Subject: Small racing quadcopter for our tracks

Hello,

We run indoor and outdoor drone-racing tracks and own every aircraft our guests fly. They crash daily and we pay for the repairs. We need about 1,500 small camera-carrying racing quadcopters a year, at a middle price, with cheap wear parts.

It should suit the 110 mm class, measured diagonally between rotors, with 65 mm propellers. It carries our two- to four-cell packs, up to 45 g, with XT30 plugs, 12 mm straps and thick foam pads. Without the pack it should stay under 60 g. On four cells (14.8 V) each rotor should reach 1.7 N of thrust, in short bursts between turns, at up to 40 °C in dry weather.

Our spare electronics use the 20 x 20 mm M2 hole pattern, and our cameras are the 14 mm wide kind with an M2 thread in each side. Pilots set the camera between level and 40 degrees up. Our goggles receive on 5.8 GHz and our radios work on 2.4 GHz.

Staff must change a propeller without undoing a screw, change a motor or camera without soldering, and connect a USB cable without taking anything apart. The aircraft travels with its propellers on in a case pocket of 165 x 165 x 60 mm, where the lens needs protection. We would like a bright colour that shows in grass and that we can vary by team.

A small model-aircraft workshop will build it. It does not work carbon laminate, and it can't print rubbery filament.

Regards,
Track operations

# The design

**What 1.7 N per rotor asks for**

With a 60 g aircraft and a 45 g pack, the weight is 0.105 x 9.81 = 1.03 N. Four rotors at 1.7 N give 6.8 N, or 6.6 times that. The everyday structural load is therefore 1.7 N upward at the end of each arm. The load that does damage is a crash.

A 65 mm disc has 0.0033 m² of area. At 1.7 N the air passes through it with an induced speed of about 14.5 m/s, so the ideal power is 1.7 x 14.5 = 25 W. Small thin blades are inefficient, so I allow 12 mN m at 55,000 rpm, which is 0.012 x 5,760 = 69 W at the shaft. The thrust still has to be measured.

**Four discs round a camera**

A square layout on a 110 mm diagonal puts the rotors 78 mm apart both ways. I stretch it slightly, to 76 mm across and 79.4 mm lengthwise, which sets the rear discs further from the wake of the front ones. The discs then clear each other by 12 mm across and 15 mm lengthwise.

The camera sits between the front discs, and that is the tightest place on the aircraft. Its side screws stand about 33.85 mm from the front rotor axes. I mould the propellers 64.1 mm across, leaving 1.8 mm. Nylon grows with damp, heat and speed to between 65 and 65.6 mm, and that growth has to come out of this gap. A longer stretch, 72 by 83 mm, would leave only 0.5 mm at full thrust, and 0.17 mm after the scatter between parts.

The boards could lie side by side, but each is 25 mm long or more and the plate would grow with them. I stack three on the 20 mm pattern with 5 mm spacers. The top board's upper face is 18.2 mm above the frame plate. The receiver and its tape take 2.7 mm under the top plate, so 22 mm posts leave 1.1 mm between them.

**One plate for four arms**

Separate arms would let staff replace one at a time, but they need a second plate to clamp them. Over a 25 mm square, 2 mm of aluminium adds 25 x 25 x 2 x 0.0028 = 3.5 g, before screws. I choose one plate, so a badly bent arm costs the whole plate and a strip-down. Whether that is cheap enough stays open until the repair is costed.

Carbon laminate would be lighter, but the workshop doesn't work it. Aluminium 7075-T6 is about as stiff as a woven laminate. The plate is 2 mm thick, and an arm is about 6.2 mm wide at its root, 33 mm from the motor. Full thrust gives 1.7 x 33 / (6.2 x 2² / 6) = 14 MPa. At a yield of about 480 MPa, the arm bends for good at some 60 N on the motor. A 1.5 mm plate would do so at 34 N. A 1.5 mm brace joins the two front motors and another the two rear ones, each held at both ends by one of the motor screws.

The top plate is phenolic laminate, because the receiver sits against it and the video antenna close above it, and a conducting plate would screen them. Plates are routed and drilled, so shapes cost no tooling.

**The motor**

Brushed motors are simpler to drive, but their brushes wear out and the operator pays. I use a brushless outrunner with an 11 mm stator, nine teeth and twelve magnets. At 8,000 rpm per volt it gives 60 / (2π x 8,000) = 1.2 mN m per ampere. The 12 mN m peak takes 10 A, and the continuous 8 mN m takes 6.7 A.

Peak speed needs 6.9 V, resistance takes 2.7 V and commutation perhaps 1.8 V, so about 11.4 V in all. Four cells give that with room, and the flight controller limits its output to suit. Three cells at 11.1 V fall slightly short, and two cells clearly do.

Each channel of the speed controller is built for 15 A. The four motors together draw 27 A continuously and 40 A at peak, against 30 A and a 40 A burst for the XT30.

Two 1.5 x 4 x 2 mm ball bearings carry a 1.49 mm shaft. Thrust pulls the rotor upward, so a washer and an E-clip under the lower bearing hold it down. The clip turns inside a hole in the arm, where the ground can't reach it.

At 48,000 sheets a year the stator laminations earn a progressive die. Base, bell, ring and shaft are turned. Wire, magnets and bearings are bought.

**Parts that guests will break**

A screwed-on propeller holds firmly, but the brief rules out undoing screws. Mine presses onto the plain shaft, with 2.2 mm of grip and nominally 0.08 mm of interference. I estimate 75 N to push it on. At the loosest bore that falls to 42 N, which holds 42 x 0.745 = 31 mN m against the motor's 12; what creep leaves of it has to be tested. A pin through the hole in the arm backs the shaft, so the bearings don't take that push. Propellers are moulded in PA6: 6,000 a year, plus spares, justify the two moulds.

Soldered motor wires would carry the current more comfortably, but the brief rules out soldering at a repair. Each motor gets a three-way 1.25 mm plug, but these run well above their catalogue current and depend on propeller wash for cooling. An overheated plug can start a fire, so they must give way to plugs rated for 10 A, which may cost mass and board space.

The camera hangs between two printed cheeks, clamped by its own side screws. Loosening them frees the tilt, from 25 degrees down to 45 up, where the camera meets the top plate. Cheeks and finned cap are printed in red PETG, and another colour needs only another spool. A soft moulded cap covers the lens in the case, and an eye on its rim takes a cord.

**Wires and antennas**

Three wires run along each arm under cloth tape and loop to their plug. The receiver's antennas follow the tails of two cable ties, outward and forward below the discs. Its leads have a loop, so the top plate folds back without unsoldering.

The video antenna leaves through a slot in the top plate's tail. Upright, its 29.5 mm would end about 64 mm above the ground, too high for the case. Leaned to the left it ends near 50 mm.

**Assembly and repair**

Motors and braces go on first, screwed from below. The boards follow from above, each set of spacers clamping what lies beneath it. Then come motor plugs, arm wraps, posts, cheeks, camera, top plate and cap, and finally antennas and propellers. To change a motor, staff unplug it, cut the arm wrap (and at the rear the cable tie, which is renewed together with its antenna sleeve) and undo three screws.

**Check against the brief**

- Class: met on the diagonal, 109.9 mm. The propellers are 64.1 mm as moulded and an estimated 65 to 65.6 mm at speed, to be tested.
- Mass under 60 g: not shown yet. My budget is 47 g. The aluminium parts may bring it to about 52 g, and the plugs for 10 A and stronger arms must together add no more than the 8 g then left, to be weighed.
- Pack of 45 g, plug and strap: met. The two strap slots are 14.2 mm long. Strapped down, the pad must stay thicker than the 2 mm screw heads below the plate, so its thickness has to be asked.
- Thrust of 1.7 N on four cells: to be tested.
- Bursts at 40 °C: missed, because the motor plugs carry 10 A at peak and aren't rated for it. A plug that is, and a place for it on the boards or along the arm, have to be worked out. Each motor's circuit also loses 10² x 0.27 = 27 W at peak, and how long its windings stand that must be measured. The speed controller sheds its full-load heat only in moving air, so it must not run loaded on a bench without a fan. Someone will try, so each channel lowers its power when hot, at a limit to be set by test, but doesn't switch off, which would bring the aircraft down in flight.
- Propeller clearance at 40 °C: to be tested. I estimate 1.05 mm left at the camera screws at full thrust, and about 1.8 mm at the lens when the camera is level, with 0.33 mm of scatter between parts. That can leave 0.7 mm, and a blade that strikes steel throws splinters.
- Board pattern and camera: met, with holes 20 mm apart and 14 mm between the cheeks.
- Tilt from level to 40 degrees: met, up to 45.
- Radio links: bands met, range to be tested.
- Propeller without screws; motor and camera without soldering: met. Transmitter and receiver leads are still soldered.
- USB: open. Only plugs narrower than the 10.8 mm between the rear posts fit, so the posts must move apart unless the tracks confirm that their cables are narrower.
- Case pocket: met, at about 141 x 144 x 50 mm with the battery lead folded in.
- Lens protection: met, but the cap must come off before arming. At low camera angles, with its eye down, it stands as little as 0.3 mm from the front discs, which the scatter between parts can use up. Turned so that the eye points sideways, it reaches about 1 mm into a disc at full thrust, and nothing on the aircraft enforces its removal. A blade would hurl it, so each aircraft is to come with a 100 mm cord, not in the model yet, that ties the cap to the case, too short for the aircraft to leave with its cap on. It helps only while staff keep it tied, so the hazard remains until cap and eye are reshaped to clear the discs however they are turned.
- Colour: met.
- Daily crashes: not shown. An arm bends at some 60 N, 58 times the loaded weight, and a hard hit exceeds that. Drop tests must show how much stronger the arm's section has to be.
- Price: not costed. Aircraft and wear parts must be priced before release.

The model that follows still has the 1.25 mm motor plugs. They hold up its release, as does the lens cap, and so does the heat limit until a test has set it.

design.py (build123d, millimetres) builds the pieces and their assembly, and ends with product, the parts list, where each made piece names the folder of its shop programs. Its other words: bodies: what moves as one, the first standing still; joins: how the copies of a body hold; joints: a tree, each at 0 in the pose drawn; holds_by: the pair that keeps a setting, or hand, or load; loose: taken away before the rest moves; flexible: thin and springy; cables: drawn only; order: each copy with the way it comes from, and how far; show: about six seconds of the product at work; in_place: wound, tied or threaded where it sits; yearly: how many are made in a year; spec: the ratings, loads, sizes and flows of such a product; drives: what moves each axis; tools: tool points with their payload; balances: it walks, flies, swims or balances; tolerances: datums, sizes and fits that matter, by piece. Part 1 of 2:

FILE: design.py
"""A 110 mm FPV racing quadcopter with 65 mm propellers. The nose points to -y, its left side is +x."""

from itertools import pairwise
from math import atan2, cos, degrees, hypot, radians, sin, sqrt, tan

from build123d import *


UP = (Align.CENTER, Align.CENTER, Align.MIN)
DOWN = (Align.CENTER, Align.CENTER, Align.MAX)
M2, M2_PITCH, M2_CLEAR = 2, 0.4, 2.2
M16, M16_PITCH, M16_CLEAR = 1.6, 0.35, 1.7

# Rotors: side (+1 left), end (+1 rear), hand (+1 anticlockwise from above), angles of the blades and of the bell
MOTOR_X, MOTOR_Y = 38, 39.7  # wide enough for the blades to clear the camera's screws
ROTORS = {"front left": (1, -1, 1, 2, 90), "front right": (-1, -1, -1, -7, 70), "rear right": (-1, 1, 1, -2, 90), "rear left": (1, 1, -1, -3, 25)}
CORNERS = [rotor[:2] for rotor in ROTORS.values()]
ARM_L = hypot(MOTOR_X, MOTOR_Y)

# Heights
FRAME_Z, FRAME_T = 2, 2
PLATE_T = 1.5  # top plate and braces
POST_D, POST_L = 3.5, 22
POST_THREAD = 5.5
POST_KNURL = 0.1  # its depth; the crests stand as much over the diameter
DECK_Z = FRAME_Z + FRAME_T
TOP_Z = DECK_Z + POST_L
CAP_Z = TOP_Z + PLATE_T

# Posts and stack
FRONT_POST, REAR_POST = (9.5, -12.7), (7.2, 17.5)  # a USB plug passes between the rear pair
POSTS = [(side * x, y) for x, y in (FRONT_POST, REAR_POST) for side in (1, -1)]
POST_CHAMFER = 0.2
STACK_Y, STACK_PITCH = 2.8, 20  # the 20 x 20 mm pattern of flight stacks
STACK_HOLES = [(side * STACK_PITCH / 2, end * STACK_PITCH / 2) for side, end in CORNERS]
SPACER_L, SPACER_AF = 5, 4
ESC_T, BOARD_T = 1.2, 1
ESC_Z = DECK_Z + SPACER_L
FC_Z = ESC_Z + ESC_T + SPACER_L
VTX_Z = FC_Z + BOARD_T + SPACER_L

# Frame plate. Outlines are corners (x, y, radius) of the left half. On an arm, u runs outward from the motor and v away from the brace.
FOOT_PCD = 8.5  # foot of an 1103 motor: four M1.6
FOOT = FOOT_PCD / 2 / sqrt(2)
SIDE_SCREWS, BRACE_SCREW = [(-FOOT, FOOT), (FOOT, FOOT)], (FOOT, -FOOT)
ARM_SIDE, ARM_ROOT = 2.9, 3.4
ARM_END = [(-3.5, -2.2, 10), (3.2, -5, 2.5), (10, -2.3, 10), (13.5, 0, 0.6), (10, 2.3, 10), (3.2, 5, 2.5), (0, 4, 4), (-3.7, 5.2, 1.5), (-5.9, ARM_SIDE, 3)]
NOSE = [(0, -26.5, 10), (4, -25.6, 2.5)]
FRONT_ROOT_U, REAR_ROOT_U, ROOT_R = -35.5, -33.5, 2.5
WAIST, WAIST_R = (11.6, 8), 15
TAIL = [(4.3, 22.4, 2.5), (3.5, 28.9, 2.2)]
CLIP_HOLE_D, TIP_HOLE_D, TIP_HOLE_U = 4.7, 3.2, 7.5
STRAP_SLOT, STRAP_SLOT_X = (14.2, 2.2), 4.4
FRONT_WINDOW = [(0, -15.2, 2), (3, -17.2, 1.2), (5.7, -16.4, 1.2), (5.7, -12.4, 1.2), (0, -8.8, 1.2)]
REAR_WINDOW = [(0, 8.7, 1.2), (4.7, 12.2, 1.2), (4.7, 16.2, 1.2)]
NOSE_HOLE_D, NOSE_HOLE_Y = 4.2, -22.5
TAIL_SLOT, TAIL_SLOT_Y = (6.4, 3), 24.2
SPARE_HOLES = [(0, -18.4, M2_CLEAR), (0, 18.5, M2_CLEAR), (5.9, -10.7, M16_CLEAR), (-5.9, -10.7, M16_CLEAR)]
INSERT_D, INSERT_PRESS = 2.5, 0.08
INSERT_FLANGE_D, INSERT_FLANGE_T = 3.6, 0.5

# Brace
BRACE_W, BRACE_BLEND = 2.7, 7

# Top plate
TOP_OUTLINE = [(2.9, -19.3, 0.8), (4.1, -22.4, 3), (6, -25, 0.4), (10.2, -15.7, 1.5), (13.3, -12.6, 2.4), (7.2, -3, 10), (7.2, 7, 14), (10.6, 18.5, 2.4),
               (7.2, 20.7, 2.4), (3.2, 19.6, 1.2), (4.2, 22.8, 3), (3.6, 27.3, 2.6)]
AERIAL_SLOT, AERIAL_SLOT_Y, TIE_HOLE_Y = (6.2, 2.6), 22.6, 17
VENT, VENT_AT, VENT_ANGLE = (6, 2.2), (3.1, -10.8), 115

# Cap: the fin's sections are (height, front y, rear y, half thickness)
CAP_T, CAP_EDGE_R = 1.8, 0.9
CAP_OUTLINE = [(0, -9.2, 2.5), (10.2, -16.4, 2.7), (13.3, -12.4, 2.7), (5.8, -1.6, 3), (5.8, 5.6, 5), (10.8, 19.3, 2.7), (5.4, 21.3, 2.7), (0, 9.2, 1)]
FIN = [(1.3, -8.9, 9.9, 4.8), (2.3, -8.2, 7.9, 3), (3.6, -7.2, 5.9, 1.9), (5.2, -5.6, 5.2, 1.4), (7, -3.3, 6, 1.2), (8.8, -0.2, 7.4, 1.1), (10.3, 3, 8.2, 0.95), (11.2, 5.6, 7.7, 0.5)]

# Camera: a 14 x 14 x 16 mm nano camera with an M8 lens; its origin is the pivot, and it looks along -y
CAMERA_AT, CAMERA_TILT = (0, -19.5, 17), 27
CAMERA_RANGE = [-52, 18]  # either way it ends against the top plate
CAMERA_W, CAMERA_BACK, CAMERA_FRONT, CAMERA_THREAD = 14, 6.3, 2.5, 2.5
HOLDER_D, HOLDER_END, LENS_THREAD_D = 9.6, 4.5, 8
LENS_D, LENS_START, LENS_END, GLASS_D, GLASS_RISE = 10.5, 5.5, 9.3, 7, 0.3
CAMERA_WAYS, CAMERA_PLUG, CAMERA_PLUG_Y, CAMERA_KEY = 4, (5.8, 2.5, 4.1), 4.3, (3, 0.4)  # 1.25 mm plug in its underside
LENS_CAP_D, LENS_CAP_L, LENS_CAP_WALL, LENS_CAP_DRAFT = 12.9, 5.4, 1.1, 1
LENS_CAP_RIM, LENS_CAP_RECESS = 0.8, 0.15
LENS_CAP_GRIP = 0.3  # its bore is this much under the lens
LENS_CAP_EYE_D, LENS_CAP_EYE_HOLE_D, LENS_CAP_EYE_T, LENS_CAP_EYE_Y = 3.6, 1.4, 1.5, -7.5  # for the cord that ties it to the case

# Cheek: the ear's outline is (y, z, radius) from the foot of the post
CHEEK_R, CHEEK_BLEND, CHEEK_L = 2.8, 3, POST_L  # the plates clamp it
CHEEK_BORE, CHEEK_LEAD_IN = POST_D + POST_KNURL + 0.2, 0.2  # slides over the knurl, where a soft sleeve would stretch
EAR_T, EAR_LAND, EAR_BEVEL = 2, 0.6, 56
EAR = [(0, 0, 0), (0, CHEEK_L, 0), (-11.3, CHEEK_L, 7), (-11.1, 9, 14), (-6.8, 0, 2.5)]

# Motor 1103, 9 teeth and 12 poles; heights count from the underside of its base
FOOT_T, LOBE_D, FOOT_HUB_D, FOOT_BLEND = 2, 2.6, 5.9, 1
TUBE_D, TUBE_H, TUBE_BORE, NECK_D = 5, 6, 3.3, 5.6
BEARING_BORE, BEARING_D, BEARING_W = 1.5, 4, 2  # 681X-ZZ
INNER_RACE_D, OUTER_RACE_D, BALLS, BALL_D, SHIELD_T, BEARING_CHAMFER = 2.2, 3.3, 7, 0.8, 0.15, 0.15
SEAT_D = BEARING_D - 0.01  # a light press
RELIEF_D, RELIEF_W, LEAD_IN = 4.1, 0.5, 0.1  # the relief lets a bearing reach its shoulder
BALL_CIRCLE = (INNER_RACE_D + OUTER_RACE_D) / 2
BOND = 0.04  # play on the diameter of a bonded seat
STATOR_D, TEETH, TOOTH_W, YOKE_D, SHOE_T, SLOT_GAP, SLOT_R = 11, 9, 1, 6.2, 0.45, 1, 0.2
SHEET_T, SHEETS = 0.35, 8
VARNISH = 0.015  # on each face of the strip as it is bought; heat bonds each sheet to the next
NOTCH_D = 0.6  # in the bore, for the key of the stacking mandrel
SHEET_PITCH = SHEET_T + 2 * VARNISH
STATOR_H = SHEET_PITCH * SHEETS
STATOR_Z, COAT_T = 2.8, 0.1  # epoxy lines the slots and covers both ends of the stack
COIL_START, WIRE_D, LAYERS = 3.25, 0.2, (8, 8)  # 0.18 mm wire, over its enamel; the turns of each layer, for 8000 rpm/V
COIL_OVERHANG = COAT_T + len(LAYERS) * WIRE_D
POLES, MAGNET_W, MAGNET_H, AIR_GAP = 12, 2.1, 3, 0.2
POCKET_W, POCKET_H = MAGNET_W + 0.05, 0.5  # between the bell's teeth, which space the magnets
BELL_D, RING_Z, RING_H = 13.5, 3, 3.6
RING_BORE = 12.4  # its wall carries the magnets' flux at under 1.7 T
SPIGOT_D, SPIGOT_H, RECESS_D = RING_BORE + 0.04, 0.6, 11.6  # the ring is pressed on
WEB_Z, BELL_TOP, BELL_CHAMFER = 6.8, 7.5, 0.5
BOSS_D, BOSS_FLARE, BOSS_Z, SEAT_Z, NOSE_D = 3.4, 0.35, 6.3, 8.5, INNER_RACE_D
WINDOWS, WINDOW_CENTRE, WINDOW_R, WINDOW_CORNER = 3, 6.6, 4.5, 0.8
RIM_Z = RING_Z + RING_H
SPIGOT_Z = RIM_Z - SPIGOT_H
MAGNET_Z = SPIGOT_Z - MAGNET_H
SHAFT_D, SHAFT_Z, SHAFT_L, SHAFT_CHAMFER = BEARING_BORE - 0.01, -1.4, 15, 0.1  # slides in its bearings
BELL_BORE, NOSE_BORE = SHAFT_D - 0.02, 1.55  # only the boss grips; the thin nose leads the shaft in
WASHER_D, WASHER_T, END_FLOAT = 2.2, 0.3, 0.1
CLIP_D, CLIP_T, GROOVE_D = 3, 0.3, 1.2  # DIN 6799, size 1.2
GROOVE_W = 0.5  # wider than the clip, which bears on its lower flank
GROOVE_Z = -END_FLOAT - WASHER_T - CLIP_T

# Propeller, 65 mm: the blade's sections are (radius, chord, pitch angle, thickness); the root swells into the hub
TIP_R = 32
BLADE = [(1, 3.4, 38, 2), (3, 4.8, 33, 1.3), (6, 6.2, 26, 0.9), (12, 7.2, 18.5, 0.75), (18, 7.3, 15.5, 0.7), (24, 6.6, 13.5, 0.65), (29, 5.2, 12, 0.65), (TIP_R, 3.6, 11, 0.65)]
FOIL = [(0.12, 0.92), (0.3, 1), (0.55, 0.97), (0.8, 0.8)]  # (share of the chord from the nose, share of the thickness)
BLADE_Z, CAMBER, LEADING_EDGE, TRAILING_EDGE = 3.8, 0.05, 0.5, 0.3
RIB_AT, RIB, RIB_LEAN = (6, 0.7, 4.7), (0.5, 2.8, 0.7), 20  # marks each blade's upper side
HUB_D, HUB_H, HUB_NECK_D, HUB_NECK_H, HUB_R, HUB_DRAFT = 4.2, 7, 3.5, 1.5, 1, 1
GATE_RING_D, GATE_RING_W = 1.6, 0.3  # a groove round the gate
HUB_BORE, HUB_BORE_BAND, HUB_BORE_L = SHAFT_D - 0.08, 0.035, 5.6  # for a plain 1.5 mm motor shaft, once the nylon has taken up its water
HUB_MOUTH_D, HUB_MOUTH_L, HUB_LEAD_IN = 1.6, 2.8, 0.2  # only the 2.2 mm above this mouth grip, so that a thumb can press it on

# Boards, about the stack's centre
BOARD_W, BOARD_R = 25, 2.5
BOARD_EDGE = BOARD_W / 2
BATTERY_TAB = [(5.2, BOARD_EDGE, 0.6), (4.4, 15, 1)]
BATTERY_PAD, BATTERY_HOLE_D = (2.1, 12.8), 2.3
FC_WAIST, FC_NOTCH, FC_EAR = 8.3, 6.6, 7.6
VTX_W = 13
SOCKET_X, SOCKET_Y, WAY_PITCH, WAY_HOLE_D = 10.2, 3.75, 1.25, 0.5  # three-way 1.25 mm motor connector
SOCKET_NOTCH, SOCKET_RIM = (1, 0.6, 0.8), (0.4, 0.2)  # a notch over each contact; the rim beside the mouth
SOCKET_W, SOCKET_H, SOCKET_BACK, SOCKET_FRONT, SOCKET_WALL, CONTACT_W = 5.5, 3.5, 0.5, 4.6, 0.5, 0.32
PLUG_L, PLUG_IN, PLUG_GRIP, PLUG_PRESS = 4.9, 2.8, 0.8, 0.04
HEADER_Y, HEADER_WAYS, HEADER_PITCH, HEADER_HOLE_D = -11.2, 6, 1.27, 0.65  # 1.27 mm pin header
HEADER_W, HEADER_H, HEADER_PIN, HEADER_MATE, PIN_TAIL = 2.1, 1.5, 0.4, 2.5, 1.5
UFL_AT, UFL_D, UFL_H, UFL_BASE, UFL_BASE_T = (-9.5, -4.9), 2, 1.25, 2.6, 0.35  # U.FL socket, beside the top plate's waist
CAMERA_PADS = [(x, -9.2) for x in (2.4, 0.8, -0.8, -2.4)]  # 5 V, ground, menu, video
VIDEO_PADS = [(7.1, y) for y in (-1, -2.5, -4, -5.5)]  # video, 5 V, ground, control
RECEIVER_PADS = [(7.1, y) for y in (5.5, 4, 2.5)]  # signal, 5 V, ground
VTX_PADS = [(-0.7, y) for _, y in VIDEO_PADS]

# Receiver and antennas
RECEIVER, RECEIVER_Y, TAPE_T = (12, 18, 2.2), 0.5, 0.5
COAX_D, DIPOLE_AT, DIPOLE_WAY = 1.13, (6.5, 23.5, 35), (0.89, -0.07, 0.45)
DIPOLE = [(1.3, 0), (1.3, 3.8), (2.15, 4.4), (2.15, 14.5), (1.3, 17.5), (1.3, 29.5)]  # (radius, length)
DIPOLE_MOUTH = (1.5, 1.5)  # the shrink tube is open at its tip: diameter, depth
TIE_U, TIE_SKEW, TIE_W, TIE_T, TIE_HEAD = -31.6, 11, 2.5, 0.9, (4.2, 4, 3.6)
STALK_Z, STALK_DROOP, STALK_L, STALK_SECTION, TAIL_L = 3.4, 2.8, 58, (3, 2.4), 53

# Wiring
PHASE_D, SIGNAL_D, BATTERY_D, AERIAL_D = 0.9, 0.7, 1.8, 0.8
WRAP_W, WRAP_T, WRAP_U = 9.5, 0.25, {-1: -27.3, 1: -24.3}
SLEEVE_U, SLEEVE_L, SLEEVE_T = -7.5, 3, 0.25
PHASE_LOOP = {-1: ((17, 5.7), (22, 0.5)), 1: ((15.5, 1.5), (21.5, -2.5))}  # its foot and crest: x, and y from the plug toward the motor; the rear ones pass inside the stalks
XT30, XT30_PITCH, XT30_PIN_D, XT30_CUP_D, XT30_CUP_L = (10.2, 10.5, 5.2), 5, 2, 2.2, 3  # XT30 plug
XT30_SLIT = (0.25, 3)  # across each pin, both ways: width, depth
XT30_AT, XT30_ANGLE, SHRINK_D, SHRINK_L = (-12, 70.3), 40, 2.9, 11

# Screws that aren't stock items: (thread, head diameter, head height)
BUTTON, PAN, WAFER = (M2, 3.5, 1.1), (M2, 3.5, 1.4), (M16, 2.7, 0.5)
TOP_SCREW_L, CAMERA_SCREW_L, POST_SCREW_L, MOTOR_SCREW_L, BRACE_SCREW_L = 7, 4, 6, 3.5, 5  # those in the motors end well short of the windings
SHORT_STACK_SCREW_L, LONG_STACK_SCREW_L = 16, 22  # through two boards on the left, three on the right


def rounded(corners):
    """A face through corners (x, y, radius), each rounded by its radius."""
    points, turns = [Vector(x, y) for x, y, _ in corners], []
    for k, (_, _, radius) in enumerate(corners):
        back, ahead = ((points[(k + step) % len(points)] - points[k]).normalized() for step in (-1, 1))
        reach = radius / tan(radians(back.get_angle(ahead)) / 2)
        turns.append((points[k] + back * reach, points[k] + ahead * reach, -back))
    with BuildSketch() as face:
        with BuildLine():
            for (start, end, heading), following in zip(turns, turns[1:] + turns[:1]):
                if start != end:
                    TangentArc(start, end, tangent=heading)
                Line(end, following[0])
        make_face()
    return face.sketch


def both_sides(half):
    """The corners of a left half, front to rear, and their mirror images."""
    return half + [(-x, y, radius) for x, y, radius in reversed(half) if x]


def on_arm(side, end, u, v):
    """Where the point (u, v) of an arm lies in plan."""
    across, along = MOTOR_X / ARM_L, MOTOR_Y / ARM_L
    return side * (MOTOR_X + u * across + v * along), end * (MOTOR_Y + u * along - v * across)


def arm_place(side, end, u=0, v=0, z=DECK_Z):
    """A place on an arm, with x pointing outward along it."""
    return Location((*on_arm(side, end, u, v), z), (0, 0, degrees(atan2(end * MOTOR_Y, side * MOTOR_X))))


# ---------------------------------------------------------------- frame


def make_frame_plate():
    front_arm = [(*on_arm(1, -1, u, v), r) for u, v, r in [(FRONT_ROOT_U, -ARM_ROOT, ROOT_R), *ARM_END]]
    rear_arm = [(*on_arm(1, 1, u, v), r) for u, v, r in [*reversed(ARM_END), (REAR_ROOT_U, -ARM_ROOT, ROOT_R)]]
    waist = [(WAIST[0], end * WAIST[1], WAIST_R) for end in (-1, 1)]
    with BuildPart() as plate:
        with BuildSketch():
            add(rounded(both_sides(NOSE + front_arm + waist + rear_arm + TAIL)))
            add(rounded(both_sides(FRONT_WINDOW)), mode=Mode.SUBTRACT)
            add(rounded(both_sides(REAR_WINDOW)), mode=Mode.SUBTRACT)
            with GridLocations(2 * STRAP_SLOT_X, 0, 2, 1):
                SlotOverall(*STRAP_SLOT, rotation=90, mode=Mode.SUBTRACT)  # for the battery strap
            with Locations((0, TAIL_SLOT_Y)):
                SlotOverall(*TAIL_SLOT, rotation=90, mode=Mode.SUBTRACT)
        extrude(amount=FRAME_T)
        for corner in CORNERS:
            with Locations(on_arm(*corner, 0, 0)):
                Hole(CLIP_HOLE_D / 2)
            with Locations(on_arm(*corner, TIP_HOLE_U, 0)):
                Hole(TIP_HOLE_D / 2)
            with Locations(*[on_arm(*corner, *screw) for screw in (*SIDE_SCREWS, BRACE_SCREW)]):
                Hole(M16_CLEAR / 2)
        with Locations(*POSTS, *[(x, y + STACK_Y) for x, y in STACK_HOLES]):
            Hole(M2_CLEAR / 2)
        for x, y, d in [*SPARE_HOLES, (0, NOSE_HOLE_Y, NOSE_HOLE_D), (0, 0, INSERT_D)]:
            with Locations((x, y)):
                Hole(d / 2)
    return plate.part


def make_brace():
    half = on_arm(1, 1, *BRACE_SCREW)[0]
    with BuildPart() as brace:
        with BuildSketch() as plan:
            Rectangle(2 * half, BRACE_W, align=(Align.CENTER, Align.MIN))
            with GridLocations(2 * half, 0, 2, 1):
                Circle(BRACE_W)
            fillet(plan.vertices().filter_by_position(Axis.Y, -0.1, 0.1).filter_by_position(Axis.X, -half, half), BRACE_BLEND)
        extrude(amount=PLATE_T)
        with GridLocations(2 * half, 0, 2, 1):
            Hole(M16_CLEAR / 2)
    return brace.part


def make_top_plate():
    with BuildPart() as plate:
        with BuildSketch():
            add(rounded(both_sides(TOP_OUTLINE)))
            with Locations((0, AERIAL_SLOT_Y)):
                SlotOverall(*AERIAL_SLOT, rotation=90, mode=Mode.SUBTRACT)
            for side in (1, -1):
                with Locations((side * VENT_AT[0], VENT_AT[1])):
                    SlotOverall(*VENT, rotation=side * VENT_ANGLE, mode=Mode.SUBTRACT)
        extrude(amount=PLATE_T)
        with Locations(*POSTS, (0, TIE_HOLE_Y)):
            Hole(M2_CLEAR / 2)
    return plate.part


def make_cap():
    with BuildPart() as cap:
        extrude(rounded(both_sides(CAP_OUTLINE)), CAP_T)
        fillet(cap.edges().group_by(Axis.Z)[-1], CAP_EDGE_R)
        for z, front, rear, half in FIN:
            with BuildSketch(Plane.XY.offset(z)):
                with Locations((0, (front + rear) / 2)):
                    Ellipse((rear - front) / 2, half, rotation=90)
        loft()
        with Locations(*POSTS):
            Hole(M2_CLEAR / 2)
    return cap.part


def make_cheek(side):
    """A sleeve for a front post, with the ear that the camera hangs on."""
    inner = CAMERA_W / 2 - FRONT_POST[0]
    with BuildPart() as cheek:
        with BuildSketch() as plan:
            Circle(CHEEK_R)
            with Locations((inner, 0)):
                Rectangle(EAR_T, CHEEK_R + CHEEK_BLEND, align=(Align.MIN, Align.MAX))
            fillet(plan.vertices().sort_by_distance((inner + EAR_T, -CHEEK_R))[0], CHEEK_BLEND)
        extrude(amount=CHEEK_L)
        extrude(Plane.YZ.offset(inner) * rounded(EAR), EAR_LAND, dir=(1, 0, 0))
        extrude(Plane.YZ.offset(inner + EAR_LAND) * rounded(EAR), EAR_T - EAR_LAND, taper=EAR_BEVEL)
        split(bisect_by=Plane.YZ.offset(inner))
        Hole(CHEEK_BORE / 2)
        Cone(CHEEK_BORE / 2 + CHEEK_LEAD_IN, CHEEK_BORE / 2, CHEEK_LEAD_IN, align=UP, mode=Mode.SUBTRACT)
        with Locations(Location((0, CAMERA_AT[1] - FRONT_POST[1], CAMERA_AT[2] - DECK_Z), (0, 90, 0))):
            Hole(M2_CLEAR / 2)
        if side < 0:
            mirror(about=Plane.YZ, mode=Mode.REPLACE)
    return cheek.part


def make_left_cheek():
    return make_cheek(1)


def make_right_cheek():
    return make_cheek(-1)


def make_post():
    """Knurled, and tapped M2 at both ends."""
    with BuildPart() as post:
        Cylinder(POST_D / 2, POST_L, align=UP)
        chamfer(post.edges().filter_by(GeomType.CIRCLE), POST_CHAMFER)
        Cylinder(M2 / 2, POST_THREAD, align=UP, mode=Mode.SUBTRACT)
        with Locations((0, 0, POST_L)):
            Cylinder(M2 / 2, POST_THREAD, align=DOWN, mode=Mode.SUBTRACT)
    return post.part


def make_tube(outer, bore, length):
    with BuildPart() as tube:
        Cylinder(outer / 2, length, align=UP)
        Hole(bore / 2)
    return tube.part


# ---------------------------------------------------------------- motor


def motor_foot(stock=0, blend=FOOT_BLEND):
    """Four lobes round a hub."""
    hub = FOOT_HUB_D / 2 + stock
    with BuildSketch() as foot:
        Circle(hub)
        for angle in (45, -45):
            SlotCenterToCenter(FOOT_PCD, LOBE_D + 2 * stock, rotation=angle)
        fillet([v for v in foot.vertices() if abs(hypot(v.X, v.Y) - hub) < 0.01 and abs(v.X * v.Y) > 0.01], blend)
    return foot.sketch


def make_motor_base():
    with BuildPart() as base:
        extrude(motor_foot(), FOOT_T)
        Cylinder(NECK_D / 2, STATOR_Z, align=UP)
        Cylinder(TUBE_D / 2, TUBE_H, align=UP)
        Hole(TUBE_BORE / 2)
        with Locations((0, 0, 0), (0, 0, TUBE_H - BEARING_W)):
            Cylinder(SEAT_D / 2, BEARING_W, align=UP, mode=Mode.SUBTRACT)
        mouths = base.edges().filter_by(GeomType.CIRCLE).filter_by(lambda e: abs(e.radius - SEAT_D / 2) < 0.01).sort_by(Axis.Z)
        chamfer([mouths[0], mouths[-1], base.faces().sort_by(Axis.Z)[-1].outer_wire().edge()], LEAD_IN)
        with Locations((0, 0, BEARING_W - RELIEF_W), (0, 0, TUBE_H - BEARING_W)):
            Cylinder(RELIEF_D / 2, RELIEF_W, align=UP, mode=Mode.SUBTRACT)
        with PolarLocations(FOOT_PCD / 2, 4, 45):
            Hole(M16 / 2)
    return base.part


def make_bearing_outer_ring():
    """With its balls and both shields."""
    with BuildPart() as ring:
        Cylinder(BEARING_D / 2, BEARING_W, align=UP)
        chamfer(ring.edges().filter_by(GeomType.CIRCLE), BEARING_CHAMFER)
        Hole(INNER_RACE_D / 2 + 0.08)
        with Locations((0, 0, BEARING_W / 2)):
            Cylinder(OUTER_RACE_D / 2, BEARING_W - 2 * SHIELD_T, mode=Mode.SUBTRACT)
            with PolarLocations(BALL_CIRCLE / 2, BALLS, 10):
                Sphere(BALL_D / 2)
    return ring.part


def make_bearing_inner_ring():
    with BuildPart() as ring:
        Cylinder(INNER_RACE_D / 2, BEARING_W, align=UP)
        Hole(BEARING_BORE / 2)
        with Locations((0, 0, BEARING_W / 2)):
            Torus(BALL_CIRCLE / 2, BALL_D / 2 + 0.01, mode=Mode.SUBTRACT)
    return ring.part


def stator_slot():
    """Corners (x, y, radius) of the slot between two teeth, lying along +x and running out past the rim."""
    half = radians(180 / TEETH)
    flank = lambda along: (along * cos(half) + TOOTH_W / 2 * sin(half), along * sin(half) - TOOTH_W / 2 * cos(half), SLOT_R)
    upper = [flank(YOKE_D / 2), flank(STATOR_D / 2 - SHOE_T), (STATOR_D / 2 - SHOE_T, SLOT_GAP / 2, SLOT_R), (STATOR_D / 2 + SHOE_T, SLOT_GAP / 2, SLOT_R)]
    return [(x, -y, r) for x, y, r in upper] + upper[::-1]


def stator_plan(stock=0):
    """Nine teeth on a yoke; stock narrows the slots."""
    with BuildSketch() as plan:
        Circle(STATOR_D / 2)
        slot = rounded(stator_slot())
        with PolarLocations(0, TEETH, 180 / TEETH):
            add(offset(slot, -stock, mode=Mode.PRIVATE) if stock else slot, mode=Mode.SUBTRACT)
    return plan.sketch


def make_lamination():
    with BuildPart() as sheet:
        extrude(stator_plan(), SHEET_T)
        Hole((TUBE_D + BOND) / 2)
        with Locations(((TUBE_D + BOND) / 2, 0)):
            Hole(NOTCH_D / 2)
    return sheet.part


def make_stator_coat():
    """Insulates the teeth from the wire; the rim and the ring that seats on the base stay bare."""
    with BuildPart() as coat:
        extrude(Pos(0, 0, -COAT_T) * stator_plan(COAT_T), STATOR_H + 2 * COAT_T)
        extrude(stator_plan(), STATOR_H, mode=Mode.SUBTRACT)
        Hole(NECK_D / 2 + COAT_T)
    return coat.part


def make_coil():
    """The turns round the tooth that points to +x. Every third tooth belongs to one phase; the phases are joined in delta, and to the leads under the first tooth."""
    width, height = TOOTH_W + 2 * COAT_T, STATOR_H + 2 * COAT_T
    with BuildPart() as coil:
        with BuildSketch(Plane.YZ.offset(COIL_START)):
            RectangleRounded(width + 2 * WIRE_D, height + 2 * WIRE_D, WIRE_D)
        extrude(amount=LAYERS[0] * WIRE_D)
        for row in range(LAYERS[1]):
            with BuildPart():
                with BuildSketch(Plane.YZ.offset(COIL_START + row * WIRE_D)):
                    RectangleRounded(width + 4 * WIRE_D, height + 4 * WIRE_D, 2 * WIRE_D)
                turn = extrude(amount=WIRE_D)
                chamfer(turn.edges().filter_by(Plane.YZ), WIRE_D / 3)
        Box(STATOR_D, width, height, mode=Mode.SUBTRACT)
        with BuildSketch(Plane.XY.offset(-height / 2)):  # under the yoke, the wires cross over to the next tooth of their phase
            Polygon(*[(x, side * x * tan(radians(180 / TEETH))) for side in (1, -1) for x in (COIL_START, COIL_START - WIRE_D)[::side]], align=None)
        extrude(amount=len(LAYERS) * WIRE_D, dir=(0, 0, -1))
    return coil.part


def make_magnet():
    """North and south face the stator in turn."""
    with BuildPart() as magnet:
        with BuildSketch():
            Circle((RING_BORE - BOND) / 2)
            Circle(STATOR_D / 2 + AIR_GAP, mode=Mode.SUBTRACT)
            Rectangle(RING_BORE, MAGNET_W, align=(Align.MIN, Align.CENTER), mode=Mode.INTERSECT)
        extrude(amount=MAGNET_H)
    return magnet.part


def make_rotor_ring():
    with BuildPart() as ring:
        Cylinder(BELL_D / 2, RING_H, align=UP)
        Hole(RING_BORE / 2)
        chamfer(ring.edges().group_by(Axis.Z)[-1].sort_by(SortBy.RADIUS)[0], LEAD_IN)
    return ring.part


def make_bell():
    tips = SPIGOT_Z - POCKET_H
    with BuildPart() as bell:
        with BuildSketch(Plane.XZ):
            Polygon((NOSE_BORE / 2, TUBE_H), (NOSE_D / 2, TUBE_H), (NOSE_D / 2, BOSS_Z), (BOSS_D / 2, BOSS_Z), (BOSS_D / 2, WEB_Z), (RECESS_D / 2, WEB_Z),
                    (RECESS_D / 2, tips), (SPIGOT_D / 2, tips), (SPIGOT_D / 2, RIM_Z), (BELL_D / 2, RIM_Z), (BELL_D / 2, BELL_TOP - BELL_CHAMFER),
                    (BELL_D / 2 - BELL_CHAMFER, BELL_TOP), (BOSS_D / 2 + BOSS_FLARE, BELL_TOP), (BOSS_D / 2, BELL_TOP + BOSS_FLARE), (BOSS_D / 2, SEAT_Z),
                    (BELL_BORE / 2, SEAT_Z), (BELL_BORE / 2, BOSS_Z + LEAD_IN + (NOSE_BORE - BELL_BORE) / 3), (NOSE_BORE / 2, BOSS_Z + LEAD_IN), align=None)
        revolve(axis=Axis.Z)
        with BuildSketch(Plane.XY.offset(WEB_Z)):
            with PolarLocations(0, WINDOWS):
                add(bell_window())
        extrude(amount=BELL_TOP - WEB_Z, mode=Mode.SUBTRACT)
        with BuildSketch(Plane.XY.offset(tips)):
            with PolarLocations((RECESS_D + SPIGOT_D) / 4, POLES):
                Rectangle(SPIGOT_D - RECESS_D, POCKET_W)
        extrude(amount=POCKET_H, mode=Mode.SUBTRACT)
    return bell.part


def bell_window():
    with BuildSketch() as window:
        Circle(RECESS_D / 2)
        with Locations((WINDOW_CENTRE, 0)):
            Circle(WINDOW_R, mode=Mode.INTERSECT)
        fillet([v for v in window.vertices() if abs(v.Y) > 0.01], WINDOW_CORNER)
    return window.sketch


def make_shaft():
    """Plain and solid. It is pressed into the bell from below, until the gauge that stands in its groove meets the nose."""
    with BuildPart() as shaft:
        with Locations((0, 0, SHAFT_Z)):
            Cylinder(SHAFT_D / 2, SHAFT_L, align=UP)
        chamfer(shaft.edges().filter_by(GeomType.CIRCLE), SHAFT_CHAMFER)
        with BuildSketch(Plane.XY.offset(GROOVE_Z)):
            Circle(SHAFT_D)
            Circle(GROOVE_D / 2, mode=Mode.SUBTRACT)
        extrude(amount=GROOVE_W, mode=Mode.SUBTRACT)
    return shaft.part


def make_clip():
    with BuildPart() as clip:
        with BuildSketch():
            Circle(CLIP_D / 2)
            Circle(GROOVE_D / 2, mode=Mode.SUBTRACT)
            Polygon((0, -0.42 * GROOVE_D), (0.4 * GROOVE_D, -0.42 * GROOVE_D), (CLIP_D / 2, -0.8 * GROOVE_D), (CLIP_D / 2, 0.8 * GROOVE_D),
                    (0.4 * GROOVE_D, 0.42 * GROOVE_D), (0, 0.42 * GROOVE_D), align=None, mode=Mode.SUBTRACT)  # mouth, with its lead-in
        extrude(amount=CLIP_T)
    return clip.part


# ---------------------------------------------------------------- propeller


def camber_line(chord, angle, share, lift=0):
    """The point (y, z) of a blade's section at that share of its chord, lifted off the mean line."""
    along = chord * (0.5 - share)
    return along * cos(radians(angle)), BLADE_Z + along * sin(radians(angle)) + (4 * CAMBER * chord * (share * (1 - share) - 0.2) + lift) / cos(radians(angle))


def hub_bore():
    with BuildPart() as bore:
        with BuildSketch(Plane.XZ):
            Polygon((0, 0), (HUB_MOUTH_D / 2 + HUB_LEAD_IN, 0), (HUB_MOUTH_D / 2, HUB_LEAD_IN), (HUB_MOUTH_D / 2, HUB_MOUTH_L - HUB_LEAD_IN), (HUB_BORE / 2, HUB_MOUTH_L),
                    (HUB_BORE / 2, HUB_BORE_L), (0, HUB_BORE_L), align=None)
        revolve(axis=Axis.Z)
    return bore.part


def make_propeller(hand):
    hub, lean = HUB_D / 2, sin(radians(HUB_DRAFT))
    with BuildPart() as blade:
        for radius, chord, angle, thickness in BLADE:
            halves = [(0, LEADING_EDGE / 2), *[(share, part * thickness / 2) for share, part in FOIL], (1, TRAILING_EDGE / 2)]
            back, face = ([camber_line(chord, angle, share, side * half) for share, half in halves] for side in (1, -1))
            with BuildSketch(Plane.YZ.offset(radius)):
                with BuildLine():
                    for side in (back, face):
                        Spline(side)
                    for end, (dy, edge) in zip((0, -1), ((1, LEADING_EDGE), (-1, TRAILING_EDGE))):
                        y, z = camber_line(chord, angle, -end)
                        ThreePointArc(back[end], (y + dy * edge / 3, z), face[end])
                make_face()
        loft()
        with Locations(Location(RIB_AT, (RIB_LEAN, 0, 0))):
            Box(*RIB)
    with BuildPart() as propeller:
        with BuildSketch(Plane.XZ) as section:
            Polygon((0, 0), (HUB_NECK_D / 2 - lean * HUB_NECK_H, 0), (HUB_NECK_D / 2, HUB_NECK_H - 0.3), (hub - lean * (BLADE_Z - HUB_NECK_H), HUB_NECK_H), (hub, BLADE_Z),
                    (hub - lean * (HUB_H - BLADE_Z), HUB_H), ((GATE_RING_D + GATE_RING_W) / 2, HUB_H), (GATE_RING_D / 2, HUB_H - GATE_RING_W / 2),
                    ((GATE_RING_D - GATE_RING_W) / 2, HUB_H), (0, HUB_H), align=None)
            fillet(section.vertices().sort_by_distance((hub, HUB_H))[0], HUB_R)
        revolve(axis=Axis.Z)
        with PolarLocations(0, 2):
            add(blade.part)
        add(hub_bore(), mode=Mode.SUBTRACT)
        if hand < 0:
            mirror(about=Plane.XZ, mode=Mode.REPLACE)
    return propeller.part


def make_anticlockwise_propeller():
    return make_propeller(1)


def make_clockwise_propeller():
    return make_propeller(-1)


# ---------------------------------------------------------------- camera


def make_camera():
    with BuildPart() as camera:
        with BuildSketch(Plane.XZ.offset(-CAMERA_BACK)):
            RectangleRounded(CAMERA_W, CAMERA_W, 1)
        extrude(amount=CAMERA_BACK + CAMERA_FRONT)
        with BuildSketch(Plane.XZ):
            Circle(HOLDER_D / 2)
        extrude(amount=HOLDER_END)
        with BuildSketch(Plane.XZ):
            Circle(LENS_THREAD_D / 2)
        extrude(amount=HOLDER_END, mode=Mode.SUBTRACT)
        with Locations(*[Location((side * CAMERA_W / 2, 0, 0), (0, side * 90, 0)) for side in (1, -1)]):
            Hole(M2 / 2, CAMERA_THREAD)
        extrude(camera_plug_section(), CAMERA_PLUG[2], mode=Mode.SUBTRACT)
    return camera.part


def camera_plug_section(press=0):
    """In the camera's underside; the key lets it in one way only."""
    with BuildSketch(Plane.XY.offset(-CAMERA_W / 2)) as section:
        with Locations((0, CAMERA_PLUG_Y)):
            Rectangle(CAMERA_PLUG[0] + press, CAMERA_PLUG[1])
        with Locations((0, CAMERA_PLUG_Y - CAMERA_PLUG[1] / 2)):
            Rectangle(*CAMERA_KEY, align=(Align.CENTER, Align.MAX))
    return section.sketch


def make_camera_plug():
    """In the camera's coordinates."""
    with BuildPart() as plug:
        extrude(camera_plug_section(PLUG_PRESS), CAMERA_PLUG[2])
        with Locations((0, CAMERA_PLUG_Y, -CAMERA_W / 2)):
            Box(CAMERA_PLUG[0] + SOCKET_WALL, CAMERA_PLUG[1], PLUG_GRIP, align=DOWN)  # finger grip
            with GridLocations(WAY_PITCH, 0, CAMERA_WAYS, 1):
                Box(PHASE_D, PHASE_D, PLUG_GRIP, align=DOWN, mode=Mode.SUBTRACT)
    return plug.part


def make_lens():
    with BuildPart() as lens:
        with BuildSketch():
            with BuildLine():
                Polyline((0, -LENS_END - GLASS_RISE), (0, 0), (LENS_THREAD_D / 2, 0), (LENS_THREAD_D / 2, -LENS_START), (LENS_D / 2, -LENS_START),
                         (LENS_D / 2, 0.3 - LENS_END), (LENS_D / 2 - 0.3, -LENS_END), (GLASS_D / 2, -LENS_END))
                TangentArc((0, -LENS_END - GLASS_RISE), (GLASS_D / 2, -LENS_END), tangent=(1, 0))
            make_face()
        revolve(axis=Axis.Y)
    return lens.part


def make_lens_cap():
    """Stands on its mouth. It covers the lens in storage, and comes off before the rotors run; a cord through its eye keeps it in the case."""
    lean, room = sin(radians(LENS_CAP_DRAFT)), LENS_CAP_L - LENS_CAP_WALL
    crown, bore = LENS_CAP_D / 2 - lean * LENS_CAP_L, (LENS_D - LENS_CAP_GRIP) / 2
    with BuildPart() as cap:
        Cone(LENS_CAP_D / 2, crown, LENS_CAP_L, align=UP)
        fillet(cap.edges().sort_by(Axis.Z)[-1], 0.4)
        with Locations((0, 0, LENS_CAP_L)):
            Cone(crown - LENS_CAP_RIM - LENS_CAP_RECESS, crown - LENS_CAP_RIM, LENS_CAP_RECESS, align=DOWN, mode=Mode.SUBTRACT)
        Cone(bore, bore - lean * room / 2, room, align=UP, mode=Mode.SUBTRACT)
        fillet(cap.edges().filter_by_position(Axis.Z, room - 0.01, room + 0.01), LENS_CAP_WALL / 4)
        chamfer(cap.edges().group_by(Axis.Z)[0].sort_by(SortBy.RADIUS)[0], 0.4)
        with Locations((0, LENS_CAP_EYE_Y)):
            Cone(LENS_CAP_EYE_D / 2, LENS_CAP_EYE_D / 2 - lean * LENS_CAP_EYE_T, LENS_CAP_EYE_T, align=UP)
            Hole(LENS_CAP_EYE_HOLE_D / 2)
    return cap.part


# ---------------------------------------------------------------- boards and connectors

HEADER_PINS = [((way - (HEADER_WAYS - 1) / 2) * HEADER_PITCH, HEADER_Y) for way in range(HEADER_WAYS)]
SOCKET_PINS = [(side * SOCKET_X, end * SOCKET_Y + way * WAY_PITCH) for side, end in CORNERS for way in (-1, 0, 1)]
BATTERY_PADS = [(side * BATTERY_PAD[0], BATTERY_PAD[1]) for side in (1, -1)]  # plus, minus
VTX_HOLES = [(x, y) for x, y in STACK_HOLES if x < 0]


def make_speed_controller():
    with BuildPart() as board:
        extrude(rounded(both_sides([(BOARD_EDGE, -BOARD_EDGE, BOARD_R), (BOARD_EDGE, BOARD_EDGE, BOARD_R), *BATTERY_TAB])), ESC_T)
        for places, d in ((STACK_HOLES, M2_CLEAR), (SOCKET_PINS, WAY_HOLE_D), (HEADER_PINS, HEADER_HOLE_D), (BATTERY_PADS, BATTERY_HOLE_D)):
            with Locations(*places):
                Hole(d / 2)
    return board.part


def make_flight_controller():
    rear = [(FC_WAIST, FC_NOTCH, 0.8), (BOARD_EDGE, FC_EAR, 2), (BOARD_EDGE, BOARD_EDGE, BOARD_R)]
    with BuildPart() as board:
        extrude(rounded(both_sides([(x, -y, r) for x, y, r in reversed(rear)] + rear)), BOARD_T)
        for places, d in ((STACK_HOLES, M2_CLEAR), (HEADER_PINS, HEADER_HOLE_D)):
            with Locations(*places):
                Hole(d / 2)
    return board.part


def make_video_transmitter():
    with BuildPart() as board:
        with BuildSketch():
            with Locations((VTX_W / 2 - BOARD_EDGE, 0)):
                RectangleRounded(VTX_W, BOARD_W, BOARD_R)
        extrude(amount=BOARD_T)
        with Locations(*VTX_HOLES):
            Hole(M2_CLEAR / 2)
    return board.part


def make_motor_socket():
    """Its origin is the middle solder pin, and its mouth opens to +x."""
    with BuildPart() as socket:
        with Locations((SOCKET_BACK, 0, 0)):
            Box(SOCKET_FRONT - SOCKET_BACK, SOCKET_W, SOCKET_H, align=(Align.MIN, Align.CENTER, Align.MIN))
        with Locations((SOCKET_FRONT, 0, SOCKET_H / 2)):
            Box(SOCKET_RIM[0], SOCKET_W + 2 * SOCKET_RIM[1], SOCKET_H, align=(Align.MAX, Align.CENTER, Align.CENTER))
            Box(2 * PLUG_IN, SOCKET_W - 2 * SOCKET_WALL, SOCKET_H - 2 * SOCKET_WALL, mode=Mode.SUBTRACT)
        with Locations((SOCKET_FRONT, 0, SOCKET_H)):
            Box(2 * PLUG_GRIP, 2.6 * WAY_PITCH, 2 * SOCKET_WALL, mode=Mode.SUBTRACT)  # keyway
        with Locations((SOCKET_BACK, 0, SOCKET_H)):
            with GridLocations(0, WAY_PITCH, 1, 3):
                Box(*SOCKET_NOTCH, align=DOWN, mode=Mode.SUBTRACT)
        with BuildSketch(Plane.XZ):
            with BuildLine():
                Polyline((0, -PIN_TAIL), (0, SOCKET_H - 1), (2 * SOCKET_BACK, SOCKET_H - 1))
                offset(amount=CONTACT_W / 2, kind=Kind.INTERSECTION)
            make_face()
        contact = extrude(amount=CONTACT_W / 2, both=True, mode=Mode.PRIVATE)
        with GridLocations(0, WAY_PITCH, 1, 3):
            add(contact)
    return socket.part


def make_motor_plug():
    """In the socket's coordinates."""
    start, end = SOCKET_FRONT - PLUG_IN, SOCKET_FRONT - PLUG_IN + PLUG_L
    with BuildPart() as plug:
        with Locations((start, 0, SOCKET_H / 2)):
            Box(PLUG_L, SOCKET_W - 2 * SOCKET_WALL + PLUG_PRESS, SOCKET_H - 2 * SOCKET_WALL, align=(Align.MIN, Align.CENTER, Align.CENTER))
        with Locations((end, 0, SOCKET_H / 2)):
            Box(PLUG_GRIP, SOCKET_W - SOCKET_WALL, SOCKET_H - SOCKET_WALL, align=(Align.MAX, Align.CENTER, Align.CENTER))  # finger grip
        with Locations((SOCKET_FRONT, 0, SOCKET_H - SOCKET_WALL)):
            with GridLocations(0, WAY_PITCH, 1, 3):
                Box(1.6 * PLUG_GRIP, WAY_PITCH / 2, SOCKET_WALL, align=UP)  # keys
        with BuildSketch(Plane.YZ.offset(end)):
            with Locations((0, SOCKET_H / 2)):
                with GridLocations(WAY_PITCH, 0, 3, 1):
                    Rectangle(PHASE_D + 0.1, PHASE_D + 0.1)
        extrude(amount=-PLUG_GRIP, mode=Mode.SUBTRACT)
    return plug.part


def make_pin_header():
    with BuildPart() as header:
        Box(HEADER_WAYS * HEADER_PITCH, HEADER_W, HEADER_H, align=UP)
        with Locations((0, 0, -PIN_TAIL)):
            with GridLocations(HEADER_PITCH, 0, HEADER_WAYS, 1):
                Box(HEADER_PIN, HEADER_PIN, PIN_TAIL + HEADER_H + HEADER_MATE, align=UP)
    return header.part


def make_pin_socket():
    """Hangs under z = 0."""
    with BuildPart() as socket:
        Box(HEADER_WAYS * HEADER_PITCH, HEADER_W, SPACER_L - HEADER_H, align=DOWN)
        with GridLocations(HEADER_PITCH, 0, HEADER_WAYS, 1):
            Box(HEADER_PIN, HEADER_PIN, PIN_TAIL, align=UP)
            with Locations((0, 0, HEADER_H - SPACER_L)):
                Box(HEADER_PIN, HEADER_PIN, HEADER_MATE + 0.3, align=UP, mode=Mode.SUBTRACT)
    return socket.part


def make_antenna_socket():
    with BuildPart() as socket:
        Box(UFL_BASE, UFL_BASE, UFL_BASE_T, align=UP)
        Cylinder(UFL_D / 2, UFL_H, align=UP)
    return socket.part


def make_antenna_plug():
    """In the socket's coordinates; the lead leaves to +y."""
    with BuildPart() as plug:
        with Locations((0, 0, UFL_BASE_T)):
            Cylinder(UFL_BASE / 2, UFL_D, align=UP)
            Cylinder(UFL_D / 2, UFL_H - UFL_BASE_T, align=UP, mode=Mode.SUBTRACT)
        with Locations((0, 0, UFL_BASE_T + UFL_D)):
            Box(1.4, UFL_BASE, UFL_BASE_T + UFL_D - UFL_H, align=(Align.CENTER, Align.MIN, Align.MAX))  # crimp barrel
    return plug.part


def make_antenna_lead():
    """The stiff coaxial lead: from its plug between receiver and stack nut, and up through the top plate to the dipole."""
    start = Vector(UFL_AT[0], UFL_AT[1] + STACK_Y + UFL_BASE, VTX_Z + BOARD_T + (UFL_BASE_T + UFL_D + UFL_H) / 2)
    with BuildPart() as lead:
        with BuildLine():
            Spline(start, (-8.6, 5.5, start.Z), (-6.4, 11.2, start.Z), (-2.2, 19.2, start.Z + 0.2), (-0.2, AERIAL_SLOT_Y + 0.4, TOP_Z + PLATE_T / 2), (2.2, DIPOLE_AT[1] + 0.3, 31.6), DIPOLE_AT,
                   tangents=((0, 1, 0), DIPOLE_WAY))
        with BuildSketch(Plane(start, z_dir=(0, 1, 0))):
            Circle(COAX_D / 2)
        sweep()
    return lead.part


def make_dipole():
    """A brass sleeve dipole in shrink tube."""
    with BuildPart() as dipole:
        with BuildSketch(Plane.XZ):
            Polygon((0, 0), *DIPOLE, (0, DIPOLE[-1][1]), align=None)
        revolve(axis=Axis.Z)
        fillet(dipole.edges().filter_by(GeomType.CIRCLE), 0.4)
        with Locations((0, 0, DIPOLE[-1][1])):
            Hole(DIPOLE_MOUTH[0] / 2, DIPOLE_MOUTH[1])
    return dipole.part


def make_receiver():
    with BuildPart() as receiver:
        Box(*RECEIVER, align=DOWN)
        fillet(receiver.edges().filter_by(Axis.Y), 0.8)
    return receiver.part


def make_tape():
    with BuildPart() as tape:
        Box(RECEIVER[0] - 2, RECEIVER[1] - 4, TAPE_T, align=DOWN)
    return tape.part


def make_battery_plug():
    """The XT30's housing: its back lies at y = 0, its mouth opens to +y."""
    width, length, height = XT30
    corners = [(-width / 2, -height / 2, 1.6), (width / 2, -height / 2, 0.5), (width / 2, height / 2, 0.5), (-width / 2, height / 2, 1.6)]
    with BuildPart() as housing:
        extrude(Plane.XZ * rounded(corners), -length)
        extrude(Plane.XZ.offset(-length) * offset(rounded(corners), -0.45, mode=Mode.PRIVATE), 0.55 * length, mode=Mode.SUBTRACT)
        with Locations((0, 1.6, height / 2), (0, 1.6, -height / 2)):
            Box(width - 3.6, 1.6, 0.5, mode=Mode.SUBTRACT)  # finger grooves
        with BuildSketch(Plane.XZ):
            with GridLocations(XT30_PITCH, 0, 2, 1):
                SlotOverall(4.6, 4.2, rotation=90)
                Circle(SHRINK_D / 2 + 0.2, mode=Mode.SUBTRACT)
        extrude(amount=1.5)  # collars round the solder cups
        with BuildSketch(Plane.XZ):
            with GridLocations(XT30_PITCH, 0, 2, 1):
                Circle(XT30_PIN_D / 2)
        extrude(amount=-length, mode=Mode.SUBTRACT)
    return housing.part


def make_battery_contact():
    with BuildPart() as contact:
        Cylinder(XT30_PIN_D / 2, XT30[1] - 0.8, align=DOWN)
        fillet(contact.edges().sort_by(Axis.Z)[0], 0.6)
        with Locations((0, 0, 0.8 - XT30[1])):
            for angle in (0, 90):
                Box(XT30_PIN_D, *XT30_SLIT, rotation=(0, 0, angle), align=UP, mode=Mode.SUBTRACT)
        Cylinder(XT30_CUP_D / 2, XT30_CUP_L, align=UP)
    return contact.part

# ---------------------------------------------------------------- wraps, ties and sleeves


def bundle(half):
    """The section of an arm with its three wires on top."""
    top = FRAME_T + PHASE_D + 0.1
    return [(-half, 0, 0), (half, 0, 0), (half, FRAME_T, 0), (1.5 * PHASE_D, top, 0), (-1.5 * PHASE_D, top, 0), (-half, FRAME_T, 0)]


def make_arm_wrap():
    inside = rounded(bundle((ARM_SIDE + ARM_ROOT) / 2))
    with BuildPart() as wrap:
        with BuildSketch(Plane.YZ):
            offset(inside, WRAP_T)
            add(inside, mode=Mode.SUBTRACT)
        extrude(amount=WRAP_W / 2, both=True)
    return wrap.part


TIE_HALF = (ARM_SIDE + ARM_ROOT) / 2 / cos(radians(TIE_SKEW)) + TIE_W / 2 * sin(radians(TIE_SKEW)) + 0.1
STALK_PLACE = Location((0, TIE_HALF + TIE_HEAD[1], STALK_Z), (-90 - STALK_DROOP, 0, 0))  # z runs along the tie's tail


def make_cable_tie():
    """Closed round an arm that runs along x; the uncut tail points to +y."""
    inside = rounded(bundle(TIE_HALF))
    with BuildPart() as tie:
        with BuildSketch(Plane.YZ):
            offset(inside, TIE_T)
            add(inside, mode=Mode.SUBTRACT)
        extrude(amount=TIE_W / 2, both=True)
        with Locations((0, TIE_HALF, STALK_Z - 0.8)):
            Box(*TIE_HEAD, align=(Align.CENTER, Align.MIN, Align.CENTER))
        fillet(tie.edges(Select.LAST).filter_by(Axis.Y).filter_by(lambda e: abs(e.length - TIE_HEAD[1]) < 0.01), 0.6)
        with Locations(STALK_PLACE * Pos(0, 0, -1)):
            Box(TIE_W, TIE_T, TAIL_L, align=UP)
    return tie.part


def make_stalk():
    """Shrink tube over the tie's tail and one of the receiver's antennas."""
    with BuildPart() as stalk:
        with BuildSketch():
            with Locations((0, -AERIAL_D / 2)):
                RectangleRounded(*STALK_SECTION, 0.6)
            Rectangle(TIE_W, TIE_T, mode=Mode.SUBTRACT)
            with Locations((0, -(TIE_T + AERIAL_D) / 2)):
                Circle(AERIAL_D / 2 + 0.05, mode=Mode.SUBTRACT)
        extrude(amount=STALK_L - 2)
    return stalk.part


def make_lead_sleeve():
    with BuildPart() as sleeve:
        with BuildSketch(Plane.YZ):
            with Locations((0, SLEEVE_T + PHASE_D / 2 + 0.05)):
                SlotCenterToCenter(2 * PHASE_D, PHASE_D + 0.1 + 2 * SLEEVE_T)
                SlotCenterToCenter(2 * PHASE_D, PHASE_D + 0.1, mode=Mode.SUBTRACT)
        extrude(amount=SLEEVE_L / 2, both=True)
    return sleeve.part


# ---------------------------------------------------------------- fasteners


def make_screw(thread, head_d, head_h, length, drive, dome=0.0):
    """The head stands on z = 0; dome is the part of its height that is rounded."""
    with BuildPart() as screw:
        with BuildSketch(Plane.XZ):
            with BuildLine():
                rim, crown = (head_d / 2, head_h * (1 - dome)), (head_d / 2 - head_h * dome, head_h)
                Polyline(crown, (0, head_h), (0, -length), (0.38 * thread, -length), (thread / 2, 0.12 * thread - length), (thread / 2, 0), (head_d / 2, 0), rim)
                RadiusArc(rim, crown, -1.6 * head_h * dome)
            make_face()
        revolve(axis=Axis.Z)
        with BuildSketch(Plane.XY.offset(head_h)):
            if drive == "cross":
                Rectangle(0.6 * head_d, 0.13 * head_d)
                Rectangle(0.13 * head_d, 0.6 * head_d)
            else:
                RegularPolygon(drive / 2, 6, major_radius=False)
        extrude(amount=-0.6 * head_h, mode=Mode.SUBTRACT)
    return screw.part


def make_spacer():
    """Threaded right through, so that each one clamps what lies under it."""
    with BuildPart() as spacer:
        with BuildSketch():
            RegularPolygon(SPACER_AF / 2, 6, major_radius=False)
        extrude(amount=SPACER_L)
        Hole(M2 / 2)
    return spacer.part


def make_insert():
    """A knurled press nut; its flange stands on z = 0."""
    with BuildPart() as insert:
        Cylinder((INSERT_D + INSERT_PRESS) / 2, FRAME_T, align=DOWN)
        Cylinder(INSERT_FLANGE_D / 2, INSERT_FLANGE_T, align=UP)
        Hole(M16 / 2)
    return insert.part


def make_nut():
    with BuildPart() as nut:
        Cylinder(0.58 * SPACER_AF, 0.8 * M2, align=UP)
        chamfer(nut.edges().filter_by(GeomType.CIRCLE), 0.25)
        with BuildSketch():
            RegularPolygon(SPACER_AF / 2, 6, major_radius=False)
        extrude(amount=0.8 * M2, mode=Mode.INTERSECT)
        Hole(M2 / 2)
    return nut.part


# ---------------------------------------------------------------- places

FLIP = Rot(180, 0, 0)
MOTORS = [arm_place(*corner) * Rot(0, 0, 180) for corner in CORNERS]  # x points to the leads
BELLS = [Location((*on_arm(side, end, 0, 0), DECK_Z), (0, 0, bell)) for side, end, _, _, bell in ROTORS.values()]
PROPELLERS = {hand: [Location((*on_arm(side, end, 0, 0), DECK_Z + SEAT_Z), (0, 0, blades)) for side, end, way, blades, _ in ROTORS.values() if way == hand] for hand in (1, -1)}
CAMERA = Location(CAMERA_AT, (-CAMERA_TILT, 0, 0))
STACK = Pos(0, STACK_Y, 0)
SOCKETS = [STACK * Location((side * SOCKET_X, end * SOCKET_Y, ESC_Z + ESC_T), (0, 0, 90 - 90 * side)) for side, end in CORNERS]
ANTENNA_SOCKET = STACK * Pos(*UFL_AT, VTX_Z + BOARD_T)
BUNDLE_V = (ARM_SIDE - ARM_ROOT) / 2
TIES = [arm_place(side, 1, TIE_U, BUNDLE_V, FRAME_Z) * Rot(0, 0, 90 + side * (90 - TIE_SKEW)) for side in (1, -1)]
BATTERY_PLUG = Location((*XT30_AT, XT30[2] / 2), (0, 0, XT30_ANGLE))
BATTERY_CONTACTS = [BATTERY_PLUG * Location((side * XT30_PITCH / 2, 0, 0), (90, 0, 0)) for side in (1, -1)]  # plus, minus
SPACERS = [(x, y, DECK_Z) for x, y in STACK_HOLES] + [(x, y, ESC_Z + ESC_T) for x, y in STACK_HOLES] + [(x, y, FC_Z + BOARD_T) for x, y in VTX_HOLES]
NUTS = [(x, y, (VTX_Z if x < 0 else FC_Z) + BOARD_T) for x, y in STACK_HOLES]

if __name__ == "__main__":
    base, lamination, coil, magnet, ring, bell, shaft, clip = make_motor_base(), make_lamination(), make_coil(), make_magnet(), make_rotor_ring(), make_bell(), make_shaft(), make_clip()
    coat, outer_ring, inner_ring = make_stator_coat(), make_bearing_outer_ring(), make_bearing_inner_ring()
    washer, shrink = make_tube(WASHER_D, BEARING_BORE + 0.05, WASHER_T), make_tube(SHRINK_D, XT30_CUP_D, SHRINK_L)
    anticlockwise, clockwise, brace, post = make_anticlockwise_propeller(), make_clockwise_propeller(), make_brace(), make_post()
    socket, plug, contact, spacer, nut = make_motor_socket(), make_motor_plug(), make_battery_contact(), make_spacer(), make_nut()
    wrap, tie, stalk, sleeve = make_arm_wrap(), make_cable_tie(), make_stalk(), make_lead_sleeve()
    motor_screw, brace_screw = (make_screw(*WAFER, length, "cross", 0.4) for length in (MOTOR_SCREW_L, BRACE_SCREW_L))
    top_screw, camera_screw = (make_screw(*BUTTON, length, 1.3, 0.7) for length in (TOP_SCREW_L, CAMERA_SCREW_L))
    short_screw, long_screw = (make_screw(*PAN, length, "cross", 0.5) for length in (SHORT_STACK_SCREW_L, LONG_STACK_SCREW_L))
    post_screw = make_screw(M2, 3.8, 2, POST_SCREW_L, 1.5, 0.1)
    assembly = Compound(children=[
        Pos(0, 0, FRAME_Z) * make_frame_plate(),  # Frame plate-1
        Pos(0, 0, DECK_Z) * make_insert(),  # Centre insert-1
        *[Location((0, on_arm(1, end, *BRACE_SCREW)[1], FRAME_Z - PLATE_T), (0, 0, 90 - 90 * end)) * brace for end in (-1, 1)],  # Brace
        *[Pos(x, y, DECK_Z) * post for x, y in POSTS],  # Post
        *[Pos(x, y, FRAME_Z) * FLIP * post_screw for x, y in POSTS],  # Post screw
        Pos(*POSTS[0], DECK_Z) * make_left_cheek(),  # Left cheek-1
        Pos(*POSTS[1], DECK_Z) * make_right_cheek(),  # Right cheek-1
        Pos(0, 0, TOP_Z) * make_top_plate(),  # Top plate-1
        Pos(0, 0, CAP_Z) * make_cap(),  # Cap-1
        *[Pos(x, y, CAP_Z + CAP_T) * top_screw for x, y in POSTS],  # Top screw
        *[motor * base for motor in MOTORS],  # Motor base
        *[motor * Pos(0, 0, STATOR_Z + VARNISH + k * SHEET_PITCH) * lamination for motor in MOTORS for k in range(SHEETS)],  # Lamination
        *[motor * Pos(0, 0, STATOR_Z) * coat for motor in MOTORS],  # Stator coat
        *[motor * Location((0, 0, STATOR_Z + STATOR_H / 2), (0, 0, k * 360 / TEETH)) * coil for motor in MOTORS for k in range(TEETH)],  # Coil
        *[motor * Pos(0, 0, z) * outer_ring for motor in MOTORS for z in (0, TUBE_H - BEARING_W)],  # Bearing outer ring
        *[motor * Pos(0, 0, z) * inner_ring for motor in MOTORS for z in (0, TUBE_H - BEARING_W)],  # Bearing inner ring
        *[rotor * bell for rotor in BELLS],  # Bell
        *[rotor * Pos(0, 0, RING_Z) * ring for rotor in BELLS],  # Rotor ring
